Subject: Shaft supports for our conveyor, fan and farm machine lines

We build light conveyors, fans and farm machines and need a pillow block bearing unit for them, two to a shaft. We expect to take 200,000 units a year. It is a low-cost item and price matters a great deal.

The shaft is plain 20 mm h7 bar with no shoulders, flats or threads, and it runs in either direction. One fitter must be able to fix the unit to it with hand tools. Our frames are drilled to the UCP 204 pattern of JIS B 1559: two M10 bolts at 95 mm centres, with the shaft 33.3 ±0.15 mm above the frame. The landing is 145 mm long and 45 mm wide. A hinged sheet guard closes over the unit, so nothing may stand higher than 75 mm. Keep each unit under 0.8 kg.

The normal load is 1.2 kN, pressing towards the frame, at 500 rpm. We want 30,000 hours from the bearing at that duty. Jams and knocks reach 5.5 kN in the same direction, and in a jam the shaft can also push endways with 1 kN. Lightly loaded fans run at up to 4,000 rpm. The frames are welded and not machined afterwards, so the shaft may sit up to 1.5° out of square with its support.

The units work in dust, chaff and splashed water, from −15 to 80 °C. Maintenance staff grease them without taking anything apart, using guns for DIN 71412 cone heads. They tend to pump too much, and that must not ruin the unit. The greasing point has to stay clean between visits.

When a bearing wears out, we want to keep the housing and fit a replacement that any bearing dealer stocks.

**Design reasoning**

**A crooked frame and a bare shaft**

Three demands shape this unit: 1.5° of mounting error, a shaft with nothing to locate against, and a spare from any dealer's shelf. The normal duty is 1.2 kN for 30,000 h at 500 rpm, which is 900 million turns. The shock case is 5.5 kN downwards and the thrust case is 1 kN.

A greased bronze bush would be cheapest, but at 4,000 rpm a 20 mm shaft rubs at 4.2 m/s, too fast for one. An ordinary ball bearing in a cylindrical bore accepts only a fraction of a degree. I choose a single-row ball bearing whose outside is a sphere, in a matching hollow seat. It swivels once, at fitting, and then runs as a normal bearing. I take the ISO 9628 sizes for a 20 mm shaft, so dealers' spares fit: sphere 47 mm, inner ring 31 mm long, its ends 18.3 and 12.7 mm from the ball plane.

The sphere must get into its seat. A split housing needs cap screws beside the bearing. Seat radius 23.5, a 4 mm wall and an M8 lug reach about 40 mm from the axis, over the foot bolt's washer, which starts at 37.5. So the housing is one piece with two loading slots at the back, each 20 mm high. The 16 mm wide outer ring enters edgewise, and a bar swings it upright. The slots lie left and right, so they take nothing from the seat under the load.

To grip the shaft, an eccentric collar tightens in one direction of rotation and can release in the other, and these shafts run both ways. A taper sleeve needs a larger bearing. Two M6 cup-point set screws in the long end of the inner ring do the job with a 3 mm key. At 4 N m each presses with about 4/(0.2 × 0.006) = 3.3 kN. I set them 62° apart, so together they push the shaft against the far side of the bore with 2 × 3.3 × cos 31° = 5.7 kN. At friction 0.12, points and bore hold 0.12 × (6.7 + 5.7) = 1.5 kN endways. At 120° apart it would be 1.2 kN.

**Balls and rings**

Eight 7.938 mm balls run on a 34.5 mm circle. ISO 281 gives 1.3 × 59.3 × 8^⅔ × 7.938^1.8 = 12.8 kN dynamic. ISO 76 gives 13.1 × 8 × 7.938² = 6.6 kN static. Life at 1.2 kN is (12.8/1.2)³ = 1,210 million turns, or 40,000 h. Eight balls of the next inch size down, 7.144 mm, give 10.7 kN and only 23,600 h. A ninth 7.938 mm ball cannot go in: the balls enter through the crescent left when the inner ring is pushed aside, and nine would span 213° of it.

Both rings are 100Cr6, forged, turned, hardened, ground and honed in the tracks. The outer ring is hardened through. The inner ring is induction hardened only around its track, so the threads stay soft. The groove radius is 4.13 mm, 52% of the ball's diameter. Two identical pressed DC01 cage halves, 0.5 mm thick, are riveted round the balls.

**An iron housing that keeps its grip**

Nothing but fit stops the outer ring creeping. The seat is 46.98 ±0.008 mm and the sphere 47 +0/−0.009, so every pair is 0.003 to 0.028 mm tight. Die-cast aluminium would suit the volume, but from 20 to 80 °C it outgrows the steel by about 9 × 10⁻⁶ × 47 × 60 = 0.025 mm and nearly every pair would come loose. Iron moves almost with the bearing. The ductile iron I use gives up about 0.5 × 10⁻⁶ × 47 × 60 = 0.0014 mm of grip at 80 °C. At −15 °C even grey iron, which shrinks less, would give up only about 1.5 × 10⁻⁶ × 47 × 35 = 0.0025 mm. Either way the loosest pair stays just tight.

It is green sand cast, parted square to the shaft, with two cores for the bolt slots and sole pockets. That asks for draft (1.5° on the feet, 2.5° on the ring, 4° in the bore), rounded edges, and 2.5 mm of stock on the sole. The sole is milled first and is the datum for the centre height. The seat is then turned and honed.

A plain foot slab of 128 × 38 × 13 mm, less its slots, is 58 cm³, and a plain ring of the same width on it about 40, which makes 0.7 kg of iron. With 0.16 kg of bearing that is 0.86 kg, over the limit. So the ring is narrower than the feet, the web below it is dished and the soles are pocketed. The narrow ring also clears the key. The screws sit 13.3 mm in front of the ball plane and the key's near corner is at 11.6. The ring's face leans back 5.5°, so at the top it is only about 10.5 mm out. An upright face at 13 mm would block the key.

The feet are 128 × 38 mm overall, inside the 145 × 45 landing. The slots, 19 × 13 mm, leave 7 mm of iron at each end. Between the feet the underside is relieved by up to 0.7 mm, so the unit stands on its feet and does not rock on a slight high spot between them.

The web under the seat carries the shock load. Half of 5.5 kN acts about 10 mm from the middle, 12.5 mm inside the foot's edge: 34 N m. The section is about 28 × 7.2 mm, so the stress is 34,400/242 = 142 MPa, if the bolts give no help. Grey iron of 200 MPa has only 1.4 times that, too little for a brittle metal under knocks. So the housing is cast in ductile iron EN-GJS-400-15, which yields at 250 MPa; it costs more.

**Grease in, dirt out**

Grease goes through a bought M6 nipple with a DIN 71412 head and a ball valve, into a 4 mm wide groove in the seat, and through a 1.2 mm hole in the outer ring. The groove lies in the front half, 1.7 mm clear of the loading slots, or grease would escape through them. A 2° tilt moves the hole 0.8 mm, and it stays wholly under the groove.

Upright, the capped nipple would reach 33.3 + 30.2 + 1.5 + 9.3 = 74.3 mm, too close to a sheet guard. Leaning 43.5° to the side it reaches 65.5 mm. The LDPE cap, its tether and its eye are one moulding, held under the nipple's hexagon.

The seals must survive the grease gun. A lip leaning inward would be pressed tighter by the pumping until the seal blew out. Mine leans outward, so old grease lifts it and escapes; I estimate 0.2 bar, to be tested. Such a lip is weaker against dirt, so a pressed steel flinger turns outside it, its rim 0.5 mm inside the outer ring's mouth. The nitrile rubber lip is moulded onto a steel carrier, which is staked into the outer ring.

**Putting it together**

Gauge the tracks and pick balls that give 0.024 to 0.028 mm of radial play. Push the inner ring aside, feed in the balls, centre it and spread them. Rivet the cage, wash, add 1.8 g of lithium grease and stake in both seals. Press on the flingers and start the set screws. Pass the bearing into the housing edgewise, a little off centre so that its long end clears the mouth, and swing it upright with the grease hole to the front. Put the cap's eye on the nipple, screw the nipple in and shut the cap.

**Check against the brief**

- Bolt pattern and 33.3 ±0.15 mm height: met. The slots are at 95 mm centres and 13 mm wide for the M10 bolts. The seat's mouth, turned with it, is held within a 0.2 mm zone. Play and the set screws can put the shaft itself about 0.03 mm further off: 0.10 + 0.03 = 0.13 mm. With a 0.3 mm zone it would miss by 0.03 mm.
- Landing and 75 mm height: met, at 128 × 38 × 65.5 mm with the cap on.
- Under 0.8 kg: met. The housing's roughly 67 cm³ of iron weigh 0.48 kg; with 0.16 kg of bearing that is about 0.64 kg, inside the specified 0.7 kg.
- 30,000 h at 1.2 kN and 500 rpm: met by calculation, 40,000 h.
- 5.5 kN shock: met by the bearing's static rating of 6.6 kN, and by calculation in the ductile iron web, which sees 142 MPa. The 1 kN thrust alongside twists each side of the web with about 15 N m, which raises that to about 150 MPa, against the ductile iron's 250. This covers radial load towards the frame only.
- 1 kN thrust: to be tested with the short screws. The calculation gives 1.5 kN, if they get their 4 N m.
- Plain shaft, either direction, hand tools: met, with a 3 mm key for the screws. Swivelling at 30 N m takes 100 N on 0.3 m of shaft.
- 4,000 rpm: to be tested. The unit is specified for 4,900, but if each lip presses with my estimated 4 N, the two make about 15 W of heat at 4,000 and a friction of 0.3. If that takes the unit past 100 °C, the lips must press less.
- 1.5° of misalignment: met, with the grease path fully open to 2°.
- Dust, splash and −15 to 80 °C: to be tested; the specified range is −20 to 100 °C.
- Greasing without dismantling, and a clean greasing point: met, by the DIN 71412 head under its snap-on cap. Tolerance of overgreasing: to be tested.
- Dealer's spare in the old housing: met for the ISO 9628 sizes. Whether other makers' spheres are as tight in this seat, and their grease holes fall under its groove, is to be tested.
- Low price at 200,000 a year: not costed. Castings, bearing parts and assembly must be priced at that volume before release.

Some weak spots stay open. The tight seat makes swivelling stiff, an estimated 3 to 30 N m, and nothing brings the bearing back to centre. The tightest pair uses up about 0.019 mm of the radial play, as ductile iron yields less to the ring than grey. That can leave 0.024 − 0.019 = 0.005 mm, which an inner ring about 12 °C hotter than the outer uses up. The running play at 4,000 rpm must be worked out before release, and smaller balls picked if it runs out. The set screws dent the shaft, push it slightly off centre and need a second tightening after the first hours. They also stand proud while turning, so the guard must stay shut until the shaft has stopped, for greasing too. Someone may still open it early, so the screws are 5 mm long, which leaves 5 − 4.8 = 0.2 mm above the ring, where 6 mm ones would leave 1.2 mm; their grip has to be tested. The buyer must still be asked to lock the guard until the shaft stands, and to plan the second tightening. A dealer's spare may bring longer screws, which the fitter must change for short ones.

Besides the other tests named above, two trials are still to be made:

1. Try castings in the ductile iron, cold and hot included; release waits for this.
2. Try the short screws on a shaft; release waits for this too.

design.py (build123d, millimetres) builds the pieces and their assembly, and ends with product, the parts list, where each made piece names the folder of its shop programs. Its other words: bodies: what moves as one, the first standing still; joins: how the copies of a body hold; joints: a tree, each at 0 in the pose drawn; holds_by: the pair that keeps a setting, or hand, or load; flexible: thin and springy; stops: copies that meet at the end of a range; couples: gears, screws, belts and cables; springs: their two ends; order: each copy with the way it comes from, and how far; show: about six seconds of the product at work; stands: false if it is held, hung or bolted down; mounted: what a wall, door or bench holds; set: formed after fitting; comes_out: pulls right out; planet: wheels on a carrier; part_of: the larger machine; limbs: a latch, tab or flap that bends as part of its piece; carries: the load of its use; yearly: how many are made in a year; spec: the ratings, loads, sizes and flows of such a product; turn: leaves its place by turning; aside: pushed off its place meanwhile; fills: oil, gas, sand, potting or vacuum in a vessel, not drawn; tolerances: datums, sizes and fits that matter, by piece.

FILE: design.py
"""Pillow block bearing unit UCP204: a UC204 ball bearing insert in a P204 ductile iron housing."""
from math import cos, radians, sin, sqrt, tan

from build123d import *


# Housing: the sole is z = 0, the mould parts at y = 0
axis_height, bolt_centres, slot_width, slot_length = 33.3, 95, 13, 19  # UCP 204, JIS B 1559
length, width = 128, 38
foot_inner, foot_heel, foot_toe, foot_corner = 22.5, 12.4, 10.8, 3
pad_top, pad_width, pad_end, pad_nose, pad_corner = 13, 26, 62.6, 24, 6
boss_r, boss_half, flank_length, flank_lean, flare_r, face_lean = 30.3, 13, 19.5, 4, 5, 5.5
arch_crown, dish_depth, dish_r = 0.7, 2.2, 95
recess_r, recess_floor = 25.4, 8
foot_draft, boss_draft, bore_draft, pad_draft, edge_r, blend_r = 1.5, 2.5, 4, 30, 1.3, 1.5
sole_stock, cast_bore_r = 2.5, 20.3
loading_width, loading_r, mouth_r = 20, 24.5, 22.4
pocket_depth, pocket_wall = 3, 4
groove_y, groove_width, groove_r = -3.7, 4, 24.4  # it lies under the port and over the insert's grease hole
port_lean, port_y, port_mouth = 43.5, -2, 30.2
port_chamfer, nipple_stand = 0.3, 1.5  # the taper thread is tight before the hexagon can pinch the cap's eye
thread_d, thread_pitch = 6, 1  # M6 x 1 for port and set screws; the nipple's taper thread, which seals and locks it, is drawn straight

# Insert, about z: z = 0 is the plane of the balls, +z the set screws' side
bore, sphere_d, long_end, short_end, outer_half = 20, 47, 18.3, 12.7, 8  # UC 204, ISO 9628
seat_tight = 0.02  # with their limits, any insert is 0.003 to 0.028 tight in any seat
land_r, bore_chamfer, end_chamfer, rim_r, rim_chamfer = 14.8, 0.8, 0.7, 21.1, 0.2
balls, ball_d, pitch_r, race_r, radial_play, shoulder_r = 8, 7.938, 17.25, 4.13, 0.026, 19.7  # 5/16 inch balls
race_shift = race_r - ball_d / 2 - radial_play / 4
seat_d, inner_track, outer_track = sphere_d - seat_tight, pitch_r + race_shift - race_r, pitch_r - race_shift + race_r
seal_seat, seal_groove_r, seal_width = 5.3, 21.4, 1.5
lip_root, lip_z, lip_squeeze, crest_r, crest_z, rubber_out, rubber_t = 16.6, 1.1, 0.15, 15, 1.65, 19.4, 0.8
carrier_in, carrier_out, carrier_t, carrier_bend, carrier_flare = 17.6, rim_r - 0.05, 0.4, 0.8, 22
grease_z, grease_d = 4.2, 1.2
cage_band, cage_t, pocket_r, rivet_d, rivet_hole = 3.8, 0.5, 4.15, 1, 1.1
flinger_r, flinger_face, flinger_hub, flinger_t, flinger_bend = 20.6, 8.1, 2, 0.4, 0.5
flinger_rim, flinger_tight = 1, 0.08
screw_z, screw_top, screw_length, screw_angles = long_end - 5, 15.8, 5, (50, 112)  # tight, they stand 0.2 above the ring

# Nipple and cap, about z: z = 0 is the underside of the hexagon
hex_flats, hex_height = 8, 1.5
head_d, head_z, neck_d, neck_z, nipple_top, nipple_shank = 6.5, 6, 4.6, 3.9, 8.2, 7  # DIN 71412 cone head
inlet_d, valve_bore, valve_d, valve_z, spring_seat = 1.8, 3, 2.5, 6.9, 0.6 - nipple_shank
spring_d, spring_wire, valve_lift = 2.7, 0.35, 1.2
spring_length = valve_z - sqrt(valve_d**2 - (spring_d - 2 * spring_wire) ** 2) / 2 - spring_seat
cap_d, cap_rim, cap_top, cap_wall, cap_lip, eye_d, eye_t, eye_lug = 8.3, 1.6, 9.3, 0.9, 0.3, 10.4, 1.1, 1.2
tether_d, tether_reach, tether_swing, fold_x, fold_z, fold_t = 1.4, 9.6, 20, 11.2, 0.7, 0.5

centre = (0, 0, axis_height)
insert = Location(centre, (90, 0, 0))
port = Location((0, port_y, axis_height), (0, port_lean, 0)) * Pos(0, 0, port_mouth)
front = Plane((0, -boss_half, axis_height), (1, 0, 0), (0, -cos(radians(face_lean)), sin(radians(face_lean))))
nipple = port * Location((0, 0, nipple_stand), (0, 0, tether_swing))
sides = [insert, insert * Rot(180, 0, 0)]
grease_hole = Rot(0, 0, 90) * Location((sphere_d / 2, 0, grease_z), (0, 90, 0))
ball_places = PolarLocations(pitch_r, balls).locations
rivet_places = PolarLocations(pitch_r, balls, 180 / balls).locations
screw_places = [Rot(0, 0, angle) * Location((screw_top, 0, screw_z), (0, 90, 0)) for angle in screw_angles]


def boss_quarter():
    """The ring round the insert, with its flank running down into the foot."""
    with BuildPart() as boss:
        with BuildSketch(Plane.XZ):
            with BuildLine():
                crown = CenterArc((0, axis_height), boss_r, 90, flank_lean - 90)
                flank = PolarLine(crown @ 1, flank_length, direction=crown % 1)
                flare = JernArc(flank @ 1, flank % 1, flare_r, 40)
                root = PolarLine(flare @ 1, 19, direction=flare % 1)
                arch = TangentArc((0, arch_crown), root @ 1, tangent=(1, 0))  # relief between the feet
                Line(arch @ 0, crown @ 0)
            make_face()
        extrude(amount=width / 2, dir=(0, -1, 0))
        draft(boss.faces().filter_by(Plane.XZ, reverse=True).filter_by(Plane.YZ, reverse=True), Plane.XZ, boss_draft)
        split(bisect_by=front, keep=Keep.BOTTOM)
        fillet(boss.faces().sort_by(Axis.Y)[0].edges().filter_by(lambda e: min(e.center().X, e.center().Z) > 2), edge_r)
    return boss.part


def pad_quarter():
    """The raised seat of a bolt's washer."""
    with BuildPart() as pad:
        with BuildSketch(Plane.XY.offset(pad_top)) as outline:
            with Locations((pad_end - pad_nose, 0)):
                Circle(pad_nose)
            with Locations((boss_r - 2, 0)):
                Rectangle(length, pad_width / 2, align=(Align.MIN, Align.MAX), mode=Mode.INTERSECT)
            fillet(outline.vertices().group_by(Axis.Y)[0].sort_by(Axis.X)[-1], pad_corner)
        extrude(amount=-4)
        walls = pad.faces().filter_by(Plane.XY, reverse=True).filter_by(lambda f: f.center().X > boss_r and f.center().Y < -1)
        draft(walls, Plane.XY.offset(foot_toe), pad_draft)
    return pad.part


def dish():
    """The hollow in the web below the ring."""
    with BuildPart() as hollow:
        with Locations(front.location * Pos(0, -axis_height, dish_r - dish_depth)):
            Cylinder(dish_r, 30, rotation=(90, 0, 0))
        with Locations(front.offset(-dish_depth - 0.3)):  # the ring's rounded rim stands out of it
            Torus(boss_r - dish_depth, dish_depth + 0.4, mode=Mode.SUBTRACT)
            Cylinder(boss_r - dish_depth, 10, mode=Mode.SUBTRACT)
        split(bisect_by=front.offset(0.1), keep=Keep.BOTTOM)
    return hollow.part


def loading_slots():
    """The way in for the insert, edgewise from the back to the middle of the seat."""
    with BuildPart() as slots:
        with BuildSketch(Plane.ZX.shift_origin(centre)) as outline:
            Circle(loading_r)
            Rectangle(loading_width, length, mode=Mode.INTERSECT)
            fillet(outline.vertices(), 2.5)
        extrude(amount=boss_half)
        draft(slots.faces().filter_by(Plane.XZ, reverse=True), Plane.XZ, boss_draft)
        fillet(slots.edges().group_by(Axis.Y)[0], 2)
    return slots.part


def foot_core():
    """Bolt slot and sole pocket of the right foot."""
    with BuildPart() as core:
        with BuildSketch(Plane.XY.offset(pocket_depth)) as pocket:
            with Locations(((foot_inner + length / 2) / 2 - 1, 0)):
                Rectangle(length / 2 - foot_inner - 3 * pocket_wall, width - 2 * pocket_wall)
            with Locations((bolt_centres / 2 + slot_length / 2, 0)):
                SlotOverall(2 * (slot_length + pocket_wall), slot_width + 2 * pocket_wall - 1, mode=Mode.SUBTRACT)
            fillet(pocket.vertices().group_by(Axis.X)[0] + pocket.vertices().group_by(Axis.X)[-1], 2.4)
        extrude(amount=-(pocket_depth + sole_stock + 2))
        fillet(core.edges().group_by(Axis.Z)[-1], blend_r)
        with BuildSketch(Plane.XY.offset(pad_top)):
            with Locations((bolt_centres / 2, 0)):
                SlotOverall(slot_length, slot_width)
        extrude(amount=-(pad_top + sole_stock + 2))
    return core.part


def casting():
    """The housing as its pattern shapes it, with stock on the sole and in the seat."""
    with BuildPart() as body:
        with BuildSketch(Plane.XZ):  # foot
            Polygon((foot_inner, -sole_stock), (length / 2, -sole_stock), (length / 2, foot_toe), (foot_inner + 1, foot_heel), align=None)
        extrude(amount=width / 2)
        draft(body.faces().filter_by(Plane.XZ, reverse=True), Plane.XZ, foot_draft)
        fillet(body.edges().group_by(Axis.Y)[0].sort_by(Axis.X)[-1], foot_corner)
        heel = body.edges().group_by(Axis.Y)[0].sort_by(Axis.X)[0]
        fillet([heel, *body.edges().filter_by(lambda e: e.center().Y < -1 and e.center().Z > foot_toe - 1)], edge_r)
        add(pad_quarter())
        round_pad = lambda e: e.center().X > boss_r and e.center().Y < -0.1
        fillet(body.edges(Select.NEW).filter_by(round_pad), blend_r + 0.1)
        fillet(body.edges().group_by(Axis.Z)[-1].filter_by(round_pad), 0.8)
        add(boss_quarter())
        fillet(body.edges(Select.NEW).filter_by(lambda e: e.center().Y < -0.1 and e.center().Z > 2), blend_r)
        add(dish(), mode=Mode.SUBTRACT)
        with BuildSketch(Plane.XY.offset(axis_height)) as hollow:  # cast bore and the recess round the insert
            opening = tan(radians(bore_draft))
            Polygon((0, 0), (0, -width), (recess_r + (width - recess_floor) * opening, -width), (recess_r, -recess_floor),
                    (cast_bore_r + recess_floor * opening, -recess_floor), (cast_bore_r, 0), align=None)
            fillet(hollow.vertices().sort_by(Axis.X)[-2], blend_r)
        revolve(axis=Axis(centre, (0, 1, 0)), mode=Mode.SUBTRACT)
        fillet(body.edges(Select.NEW).sort_by(SortBy.LENGTH)[-1], 0.8)
        mirror(about=Plane.YZ)
        mirror(about=Plane.XZ)
        add(loading_slots(), mode=Mode.SUBTRACT)
    return body.part


def make_housing():
    with BuildPart() as housing:
        add(casting())
        with PolarLocations(0, 2):
            add(foot_core(), mode=Mode.SUBTRACT)
        split(bisect_by=Plane.XY)  # milled sole
        with Locations(insert):  # spherical seat
            Sphere(seat_d / 2, mode=Mode.SUBTRACT)
            Cylinder(mouth_r, width, mode=Mode.SUBTRACT)
        with Locations(Pos(0, groove_y) * insert):  # grease groove
            Cylinder(groove_r, groove_width, mode=Mode.SUBTRACT)
        with Locations(port * Pos(0, 0, 1)):  # grease port, over the groove
            CounterSinkHole(thread_d / 2, thread_d / 2 + port_chamfer + 1, depth=11, counter_sink_angle=90)
    return housing.part


def make_outer_ring():
    with BuildPart() as ring:
        with BuildSketch(Plane.XZ):
            Circle(sphere_d / 2)
            lip = seal_seat + seal_width
            side = [(shoulder_r, seal_seat), (seal_groove_r, seal_seat), (seal_groove_r, lip), (rim_r, lip),
                    (rim_r, outer_half - 2 * rim_chamfer), (rim_r + rim_chamfer, outer_half), (sphere_d, outer_half)]
            Polygon(*[(r, -z) for r, z in side], *reversed(side), align=None, mode=Mode.INTERSECT)
            with Locations((pitch_r - race_shift, 0)):  # raceway
                Circle(race_r, mode=Mode.SUBTRACT)
        revolve(axis=Axis.Z)
        with Locations(grease_hole):
            Hole(grease_d / 2, depth=5)
    return ring.part


def make_inner_ring():
    with BuildPart() as ring:
        with BuildSketch(Plane.XZ) as section:
            with Locations((bore / 2, -short_end)):
                Rectangle(land_r - bore / 2, short_end + long_end, align=Align.MIN)
            chamfer(section.vertices().group_by(Axis.X)[0], bore_chamfer)
            chamfer(section.vertices().group_by(Axis.X)[-1], end_chamfer)
            with Locations((pitch_r + race_shift, 0)):  # raceway
                Circle(race_r, mode=Mode.SUBTRACT)
        revolve(axis=Axis.Z)
        with Locations(screw_places):
            Hole(thread_d / 2, depth=8)
    return ring.part


def cage_form(lift):
    """All that lies under the cage strip's face at that height above its flats: a disc with a dome for each ball."""
    with BuildPart() as dome:
        with BuildSketch(Plane.XZ) as section:
            Circle(pocket_r + lift)
            with Locations((0, lift)):
                Rectangle(11, 6, align=(Align.CENTER, Align.MAX))
            split(bisect_by=Plane.YZ)
            fillet(section.vertices().sort_by_distance((pocket_r, lift))[0], 2 * cage_t - lift)
        revolve(axis=Axis.Z)
    with BuildPart() as form:
        with Locations((0, 0, lift)):
            Cylinder(pitch_r + 12, 8, align=(Align.CENTER, Align.CENTER, Align.MAX))
        with PolarLocations(pitch_r, balls):
            add(dome.part)
    return form.part


def make_cage_half():
    with BuildPart() as cage:
        with BuildSketch():
            Circle(pitch_r + cage_band / 2)
            Circle(pitch_r - cage_band / 2, mode=Mode.SUBTRACT)
            with Locations(rivet_places):
                Circle(rivet_hole / 2, mode=Mode.SUBTRACT)
        extrude(amount=ball_d)
        add(cage_form(cage_t), mode=Mode.INTERSECT)
        add(cage_form(0), mode=Mode.SUBTRACT)
    return cage.part


def make_seal_carrier(flare=carrier_flare):
    """A shallow cup. It goes in with its flange upright (flare 0), which is then spread into the outer ring's groove."""
    with BuildPart() as carrier:
        with BuildSketch(Plane.XZ):
            with BuildLine():
                floor = Line((carrier_in, 0), (carrier_out - carrier_bend, 0))
                bend = JernArc(floor @ 1, floor % 1, carrier_bend, 90 - flare)
                PolarLine(bend @ 1, seal_width, direction=bend % 1)
                offset(amount=carrier_t, side=Side.LEFT)
            make_face()
        revolve(axis=Axis.Z)
        split(bisect_by=Plane.XY.offset(seal_width), keep=Keep.BOTTOM)
    return carrier.part


def make_seal():
    """A slim lip, bonded to the carrier's inner edge. It leans outward, presses with 4 N and lets old grease out from 0.2 bar."""
    top, neck = carrier_t + rubber_t, (lip_root + 0.15, rubber_t + 0.1)
    with BuildPart() as seal:
        with BuildSketch(Plane.XZ) as section:
            Polygon((lip_root, 0), (carrier_in, 0), (carrier_in, carrier_t), (rubber_out, carrier_t), (rubber_out - 0.1, top),
                    (carrier_in - 0.3, top), neck, (crest_r, crest_z), (land_r - lip_squeeze, lip_z), align=None)
            fillet(section.vertices().sort_by_distance(neck)[0], 0.5)
        revolve(axis=Axis.Z)
    return seal.part


def flinger_form(inset, trim=1):
    """The stepped plug under the flinger's outside (inset 0) or inside (inset = its thickness)."""
    hub, rim = land_r - flinger_tight / 2 + flinger_t - inset, flinger_r - inset
    with BuildPart() as form:
        with BuildSketch(Plane.XZ) as section:
            Polygon((0, -flinger_rim - trim), (rim, -flinger_rim - trim), (rim, -inset), (hub, -inset),
                    (hub, flinger_hub + trim - inset), (0, flinger_hub + trim - inset), align=None)
            fillet(section.vertices().sort_by_distance((rim, 0))[0], flinger_bend + flinger_t - inset)
            fillet(section.vertices().sort_by_distance((hub, 0))[0], flinger_bend + inset)
        revolve(axis=Axis.Z)
    return form.part


def make_flinger():
    with BuildPart() as flinger:
        add(flinger_form(0))
        add(flinger_form(flinger_t), mode=Mode.SUBTRACT)
        split(bisect_by=Plane.XY.offset(-flinger_rim))
        split(bisect_by=Plane.XY.offset(flinger_hub), keep=Keep.BOTTOM)
    return flinger.part


def make_ball(d=ball_d):
    with BuildPart() as ball:
        Sphere(d / 2)
    return ball.part


def make_rivet():
    with BuildPart() as rivet:
        with BuildSketch(Plane.XZ):
            with BuildLine():
                head = TangentArc((0, 0.6 * rivet_d), (0.875 * rivet_d, 0), tangent=(1, 0))
                Polyline(head @ 1, (rivet_d / 2, 0), (rivet_d / 2, -cage_t), (0, -cage_t), head @ 0)
            make_face()
        revolve(axis=Axis.Z)
        mirror(about=Plane.XY.offset(-cage_t))
    return rivet.part


def make_set_screw():
    """ISO 4029 M6 x 5, for a 3 mm key."""
    with BuildPart() as screw:
        Cylinder(thread_d / 2, screw_length, align=(Align.CENTER, Align.CENTER, Align.MAX))
        chamfer(screw.edges().sort_by(Axis.Z)[-1], 0.6)
        chamfer(screw.edges().sort_by(Axis.Z)[0], 1.3)
        with BuildSketch():
            RegularPolygon(1.5, 6, major_radius=False)
        extrude(amount=-2.4, mode=Mode.SUBTRACT)
        with Locations((0, 0, -screw_length)):  # cup point
            Cone(1.5, 0, 0.9, align=(Align.CENTER, Align.CENTER, Align.MIN), mode=Mode.SUBTRACT)
    return screw.part


def make_grease_nipple():
    seat = valve_z + sqrt(valve_d**2 - inlet_d**2) / 2
    with BuildPart() as nipple:
        with BuildSketch(Plane.XZ):
            Polygon((1, -nipple_shank), (thread_d / 2 - 0.7, -nipple_shank), (thread_d / 2, 0.7 - nipple_shank), (thread_d / 2, 0),
                    (hex_flats / 2, 0), (5, 0.3), (5, hex_height - 0.3), (hex_flats / 2, hex_height), (3, hex_height), (neck_d / 2, neck_z - 0.6), (neck_d / 2, neck_z + 0.4),
                    (head_d / 2, head_z - 0.4), (head_d / 2, head_z + 0.3), (2, nipple_top), (inlet_d / 2, nipple_top),
                    (inlet_d / 2, seat), (valve_bore / 2, seat - 0.4), (valve_bore / 2, spring_seat), (1, spring_seat), align=None)
        revolve(axis=Axis.Z)
        with BuildSketch():
            RegularPolygon(hex_flats / 2, 6, major_radius=False, rotation=-15)
        extrude(amount=nipple_top, both=True, mode=Mode.INTERSECT)
    return nipple.part


def make_valve_spring():
    with BuildPart() as spring:
        with BuildSketch():
            Circle(spring_d / 2)
            Circle(spring_d / 2 - spring_wire, mode=Mode.SUBTRACT)
        extrude(amount=spring_length)
    return spring.part


def cap_room():
    """The eye's hole and the cap's inside, with the bead that snaps under the nipple's head."""
    with BuildPart() as room:
        with BuildSketch(Plane.XZ) as section:
            r = head_d / 2
            Polygon((0, -eye_t), (r - 0.05, -eye_t), (r - 0.19, head_z - 0.7), (r - 0.04, head_z - 0.45),
                    (r - 0.07, cap_top - cap_wall), (0, cap_top - cap_wall), align=None)
            fillet(section.vertices().sort_by_distance((r, cap_top))[0], 0.5)
        revolve(axis=Axis.Z)
    return room.part


def make_dust_cap():
    with BuildPart() as cap:
        with BuildSketch(Plane.XZ) as section:
            Polygon((0, cap_rim - 0.1), (cap_d / 2 + cap_lip, cap_rim), (cap_d / 2 + cap_lip, cap_rim + cap_lip), (cap_d / 2 + 0.1, cap_rim + 2 * cap_lip),
                    (cap_d / 2, cap_top - 0.1), (0, cap_top), align=None)
            fillet(section.vertices().sort_by(Axis.Y)[-2], cap_wall)
            Polygon((0, -eye_t), (eye_d / 2, -eye_t), (eye_d / 2, -0.1), (hex_flats / 2, 0), (0, 0), align=None)  # eye
        revolve(axis=Axis.Z)
        with BuildLine(Plane.XZ) as tether:
            Spline((-cap_d / 2 + 0.5, cap_rim + 0.9), (-7, cap_rim + 0.5), (-tether_reach, cap_rim + 0.3), (-fold_x, fold_z),
                   (-tether_reach, -1), (-7.5, -0.4), (-eye_d / 2 + 0.7, -0.2), tangents=[(-1, 0), (1, 0)])
        fold = tether.edge().param_at_point((-fold_x, 0, fold_z))
        for along, thickness in ((0, tether_d), (fold - 0.25, tether_d), (fold - 0.05, fold_t), (fold + 0.05, fold_t), (fold + 0.25, tether_d), (1, tether_d)):
            with BuildSketch(Plane(tether.line @ along, (0, 1, 0), tether.line % along)):  # the cord thins to a web where it folds
                Ellipse(tether_d / 2 + 0.05, thickness / 2)
        sweep(path=tether.line, multisection=True)
        with Locations(Location((-cap_d / 2 - 0.3, 0, cap_rim + 1.1), (0, -105, 0))):  # the tether flares into the cap
            Cone(1.25, tether_d / 2 - 0.2, 2.4)
        with Locations(Location((eye_d / 2, 0, -eye_t / 2), (0, 90, 0))):  # lug on the eye
            Cone(0.49, 0.4, 2 * eye_lug)
        add(cap_room(), mode=Mode.SUBTRACT)
    return cap.part


if __name__ == "__main__":
    ball, cage_half, rivet, set_screw = make_ball(), make_cage_half(), make_rivet(), make_set_screw()
    seal, seal_carrier, flinger = make_seal(), make_seal_carrier(), make_flinger()
    assembly = Compound(children=[
        Location() * make_housing(),  # Housing-1
        insert * make_outer_ring(),  # Outer ring-1
        insert * make_inner_ring(),  # Inner ring-1
        *[insert * place * ball for place in ball_places],  # Ball
        *[side * cage_half for side in sides],  # Cage half
        *[insert * place * Pos(0, 0, cage_t) * rivet for place in rivet_places],  # Rivet
        *[side * Pos(0, 0, seal_seat) * seal_carrier for side in sides],  # Seal carrier
        *[side * Pos(0, 0, seal_seat) * seal for side in sides],  # Seal
        *[side * Pos(0, 0, flinger_face) * flinger for side in sides],  # Flinger
        *[insert * place * set_screw for place in screw_places],  # Set screw
        nipple * make_grease_nipple(),  # Grease nipple-1
        nipple * Pos(0, 0, valve_z) * make_ball(valve_d),  # Valve ball-1
        nipple * Pos(0, 0, spring_seat) * make_valve_spring(),  # Valve spring-1
        nipple * make_dust_cap(),  # Dust cap-1
    ])


def copies(name, count=2):
    return [f"{name}-{k + 1}" for k in range(count)]


def point(place, z=0):
    return list((place * Pos(0, 0, z)).position)


def way(place, sign=1):
    return list(place.z_axis.direction * sign)


shaft_axis, ahead, behind = [0, 1, 0], [0, -1, 0], [0, 1, 0]
nipple_unit = "grease nipple M6 x 1 with ball check valve, DIN 71412 cone head"
product = {
    "name": "Pillow block bearing unit UCP204",
    "yearly": 200000,
    "pieces": {
        "Housing": {"folder": "housing", "material": "ductile cast iron EN-GJS-400-15", "finish": "#73757d paint"},
        "Outer ring": {"folder": "outer_ring", "material": "bearing steel 100Cr6", "finish": "polished steel"},
        "Inner ring": {"folder": "inner_ring", "material": "bearing steel 100Cr6", "finish": "polished steel"},
        "Cage half": {"folder": "cage_half", "material": "steel DC01", "finish": "steel"},
        "Seal carrier": {"folder": "seal_carrier", "material": "steel DC01", "finish": "steel", "set": True},
        "Seal": {"folder": "seal", "material": "rubber NBR", "finish": "black rubber"},
        "Flinger": {"folder": "flinger", "material": "steel DC01", "finish": "blackened steel"},
        "Dust cap": {"folder": "dust_cap", "material": "LDPE", "finish": "#d4d5d2 plastic", "flexible": True},
        "Ball": {"bought": f"BALL {ball_d}"},  # ISO 3290 grade G10, in gauges 0.002 apart
        "Rivet": {"bought": f"RIVET {rivet_d}x{2 * cage_t:g}"},  # named by its grip as set; the shank comes 2.3 long
        "Set screw": {"bought": "cup point set screw ISO 4029 M6 x 5, 45H", "finish": "blackened steel", "material": "steel", "grams": 0.6,
                      "threads": [{"male": True, "d": thread_d, "pitch": thread_pitch, "from": [0, 0, 0], "to": [0, 0, -screw_length]}]},
        "Grease nipple": {"bought": nipple_unit, "finish": "brass", "material": "brass", "grams": 2.5,
                          "threads": [{"male": True, "d": thread_d, "pitch": thread_pitch, "from": [0, 0, 0], "to": [0, 0, -nipple_shank]}]},
        "Valve ball": {"bought": nipple_unit, "finish": "steel", "material": "steel", "grams": 0.06},
        "Valve spring": {"bought": nipple_unit, "finish": "steel", "material": "spring steel", "grams": 0.1},
    },
    "bodies": {
        "housing": ["Housing-1"],
        "outer ring": ["Outer ring-1", *copies("Seal"), *copies("Seal carrier")],
        "inner ring": ["Inner ring-1", *copies("Flinger")],
        "cage": [*copies("Cage half"), *copies("Rivet", balls)],
        **{f"ball {k + 1}": [f"Ball-{k + 1}"] for k in range(balls)},
        "screw 1": ["Set screw-1"],
        "screw 2": ["Set screw-2"],
        "valve": ["Valve ball-1"],
    },
    "joins": [
        *[[f"Seal-{k}", f"Seal carrier-{k}", "overmould"] for k in (1, 2)],
        *[[f"Seal carrier-{k}", "Outer ring-1", "stake"] for k in (1, 2)],
        *[[f"Flinger-{k}", "Inner ring-1", "press"] for k in (1, 2)],  # the press tool stops on the ring's end face
        ["Dust cap-1", "Grease nipple-1", "snap"],
    ],
    "joints": [
        # It swivels until the shaft would meet the housing; in service 2 degrees keep the grease hole wholly under its groove
        {"name": "align", "type": "ball", "on": "housing", "moves": "outer ring", "at": centre, "axis": shaft_axis,
         "range": {"tilt": [-40, 40], "lean": [-40, 40], "turn": [-180, 180]}, "holds_by": ["Outer ring-1", "Housing-1"]},
        {"name": "shaft", "type": "hinge", "on": "outer ring", "moves": "inner ring", "at": centre, "axis": shaft_axis},
        {"name": "orbit", "type": "hinge", "on": "outer ring", "moves": "cage", "at": centre, "axis": shaft_axis},
        *[{"name": f"roll {k + 1}", "type": "hinge", "on": "cage", "moves": f"ball {k + 1}", "at": point(insert * place), "axis": shaft_axis}
          for k, place in enumerate(ball_places)],
        # The points meet the host's shaft at 290 degrees and bite into it; that stop is not drawn
        *[{"name": f"lock {k + 1}", "type": "screw", "on": "inner ring", "moves": f"screw {k + 1}", "at": point(insert * place),
           "axis": way(insert * place, -1), "pitch": thread_pitch, "range": [-1500, 400], "comes_out": True} for k, place in enumerate(screw_places)],
        {"name": "valve", "type": "slide", "on": "housing", "moves": "valve", "at": point(nipple, valve_z), "axis": way(nipple, -1),
         "range": [0, valve_lift], "holds_by": "load"},
    ],
    # The cap is pulled off the nipple's head, then folds aside on the whole tether; here it turns at the web
    "limbs": [{"name": "cap", "of": "Dust cap-1", "box": [[-fold_x - 2, -cap_d, fold_z], [cap_d, cap_d, cap_top + 1]],
               "at": point(nipple * Pos(-fold_x, 0), fold_z), "axis": way(nipple * Rot(90, 0, 0)), "range": [0, 100]}],
    "stops": [{"joint": "valve", "at": 0, "between": ["Valve ball-1", "Grease nipple-1"]}],
    "couples": [
        {"follows": "orbit", "drive": "shaft", "ratio": (1 - ball_d / (2 * pitch_r)) / 2, "between": ["Ball-1", "Inner ring-1"], "friction": True, "planet": True},
        *[{"follows": f"roll {k + 1}", "drive": "shaft", "ratio": ball_d / (4 * pitch_r) - pitch_r / ball_d,
           "between": [f"Ball-{k + 1}", "Inner ring-1"], "friction": True, "planet": True} for k in range(balls)],
    ],
    "springs": [{"copy": "Valve spring-1", "from": ["housing", point(nipple, spring_seat)], "to": ["valve", point(nipple, spring_seat + spring_length)]}],
    "order": [
        {"put": ["Housing-1"]},
        {"group": "insert", "steps": [
            {"put": ["Outer ring-1"]},
            {"put": ["Inner ring-1"], "from": ahead, "travel": 25},
            # Both raceways are gauged, and the balls taken from the gauge that gives 0.024 to 0.028 of radial play (ISO 9628 group N)
            # All balls go into the crescent before the ring is centred and they are spread; here one by one
            *[{"put": [f"Ball-{k + 1}"], "turn": {"at": centre, "axis": shaft_axis, "angle": (k * 360 / balls + 180) % 360 - 180},
               "path": [[-1.6, 0, 0], [0, -25, 0]], "aside": {"Inner ring-1": [-3.3, 0, 0]}} for k in (4, 3, 5, 2, 6, 1, 7, 0)],
            {"put": ["Cage half-2"], "from": behind, "travel": 20},
            {"put": ["Cage half-1"], "from": ahead, "travel": 25},
            {"put": copies("Rivet", balls), "from": ahead, "travel": 25},  # their tails are then headed
            # The bearing is washed and gets its grease before the seals are staked in
            # The rubber is moulded onto its carrier, not pushed on
            *[step for k, side in ((1, ahead), (2, behind)) for step in (
                {"group": f"seal {k}", "steps": [{"put": [f"Seal carrier-{k}"]}, {"put": [f"Seal-{k}"], "from": side, "travel": 5}]},
                {"put": [f"@seal {k}"], "from": side, "travel": 20},
                {"put": [f"Flinger-{k}"], "from": side, "travel": 20})],
            *[{"put": [f"Set screw-{k + 1}"], "from": way(insert * place), "travel": 10} for k, place in enumerate(screw_places)]]},
        # Edgewise through the loading slots, a little high so that the inner ring's long end clears the mouth, then swung upright
        {"put": ["@insert"], "turn": {"at": centre, "axis": [1, 0, 0], "angle": 90}, "path": [[0, 2, 0.15], [0, 3, 0.9], [0, 45, 0]]},
        # Only the eye goes over the thread; the cap is held aside and snapped over the head last
        {"group": "nipple", "steps": [{"put": ["Grease nipple-1", "Valve ball-1", "Valve spring-1"]},
                                      {"put": ["Dust cap-1"], "from": way(nipple, -1), "travel": 16}]},
        {"put": ["@nipple"], "from": way(nipple), "travel": 12},
    ],
    "show": [
        {"move": {"align.lean": 4}, "seconds": 0.6},
        {"move": {"align.lean": 0}, "seconds": 0.6},
        {"move": {"lock 1": 360, "lock 2": 360}, "seconds": 1},
        {"move": {"shaft": 1080}, "seconds": 3, "steady": True},
        {"move": {"cap": 100}, "seconds": 0.6},
        {"move": {"cap": 0}, "seconds": 0.6},
    ],
    "carries": [{"on": ["Inner ring-1"], "newtons": 6600, "at": centre}],  # static rating; the dynamic rating is 12800
    "fills": [{"in": "Outer ring-1", "of": "lithium grease NLGI 2", "litres": 0.002}],  # 1.8 g, two fifths of the room between the seals
    "stands": False,
    "mounted": ["Housing-1"],
    "part_of": "conveyor or fan shaft line",
    "tolerances": {  # seat and sphere keep their form within 0.005, and both raceways are round within 0.002
        "Housing": {"general": "ISO 2768-mK", "datums": [[length / 2 - 3, 0, 0]],
                    "features": [{"at": [0, 0.4 - recess_floor, axis_height + mouth_r], "position": 0.2},
                                 {"at": [0, 0, axis_height - seat_d / 2], "d": seat_d, "size": [-0.008, 0.008], "ra": 1.6}]},
        "Outer ring": {"general": "ISO 2768-fH",
                       "features": [{"at": [sphere_d / 2, 0, 0], "d": sphere_d, "size": [-0.009, 0], "ra": 0.4},
                                    {"at": [outer_track, 0, 0], "d": 2 * outer_track, "size": [-0.01, 0.01], "ra": 0.05},
                                    *[{"at": [r, 0, side * z], "size": [0, 0.1], "ra": 3.2} for side in (1, -1)
                                      for r, z in ((seal_groove_r, seal_seat + seal_width / 2), (rim_r, seal_seat + seal_width + 0.4))]]},
        "Inner ring": {"general": "ISO 2768-fH", "datums": [[0, -bore / 2, seal_seat], [land_r - 2, 0, -short_end]],
                       "features": [{"at": [0, 0, seal_seat], "d": bore, "size": [0, 0.018], "ra": 0.8}, {"at": [land_r, 0, flinger_face], "size": "h6", "ra": 0.4},
                                    {"at": [inner_track, 0, 0], "d": 2 * inner_track, "size": [-0.01, 0.01], "ra": 0.05}]},
        "Seal": {"features": [{"at": [0, 0, lip_z], "d": 2 * (land_r - lip_squeeze), "size": [-0.1, 0.1]}]},
        "Flinger": {"features": [{"at": [land_r - flinger_tight / 2, 0, flinger_hub - 0.5], "size": [-0.03, 0.04]}]},  # 0.03 to 0.11 tight
    },
    "spec": {
        "size": [length, width, None], "grams": 700, "rpm": 4900, "celsius": [-20, 100],
        "mates": [["Housing-1", "UCP 204"]],
        "work": [{"drive": "shaft", "by": "motor", "out": "orbit", "travel": 138}],
        "flows": [{"of": "grease", "bar": 5, "in": point(nipple, nipple_top - 0.02), "out": point(insert * grease_hole, shoulder_r - sphere_d / 2 + 0.5),
                   "open": {"valve": valve_lift}, "shut": {"valve": 0}, "bore": 1}],
        "loads": [{"on": "Inner ring-1", "newtons": 6600, "way": [0, 0, -1], "at": centre},
                  {"on": "Inner ring-1", "newtons": 1300, "way": shaft_axis, "at": centre}],
    },
}
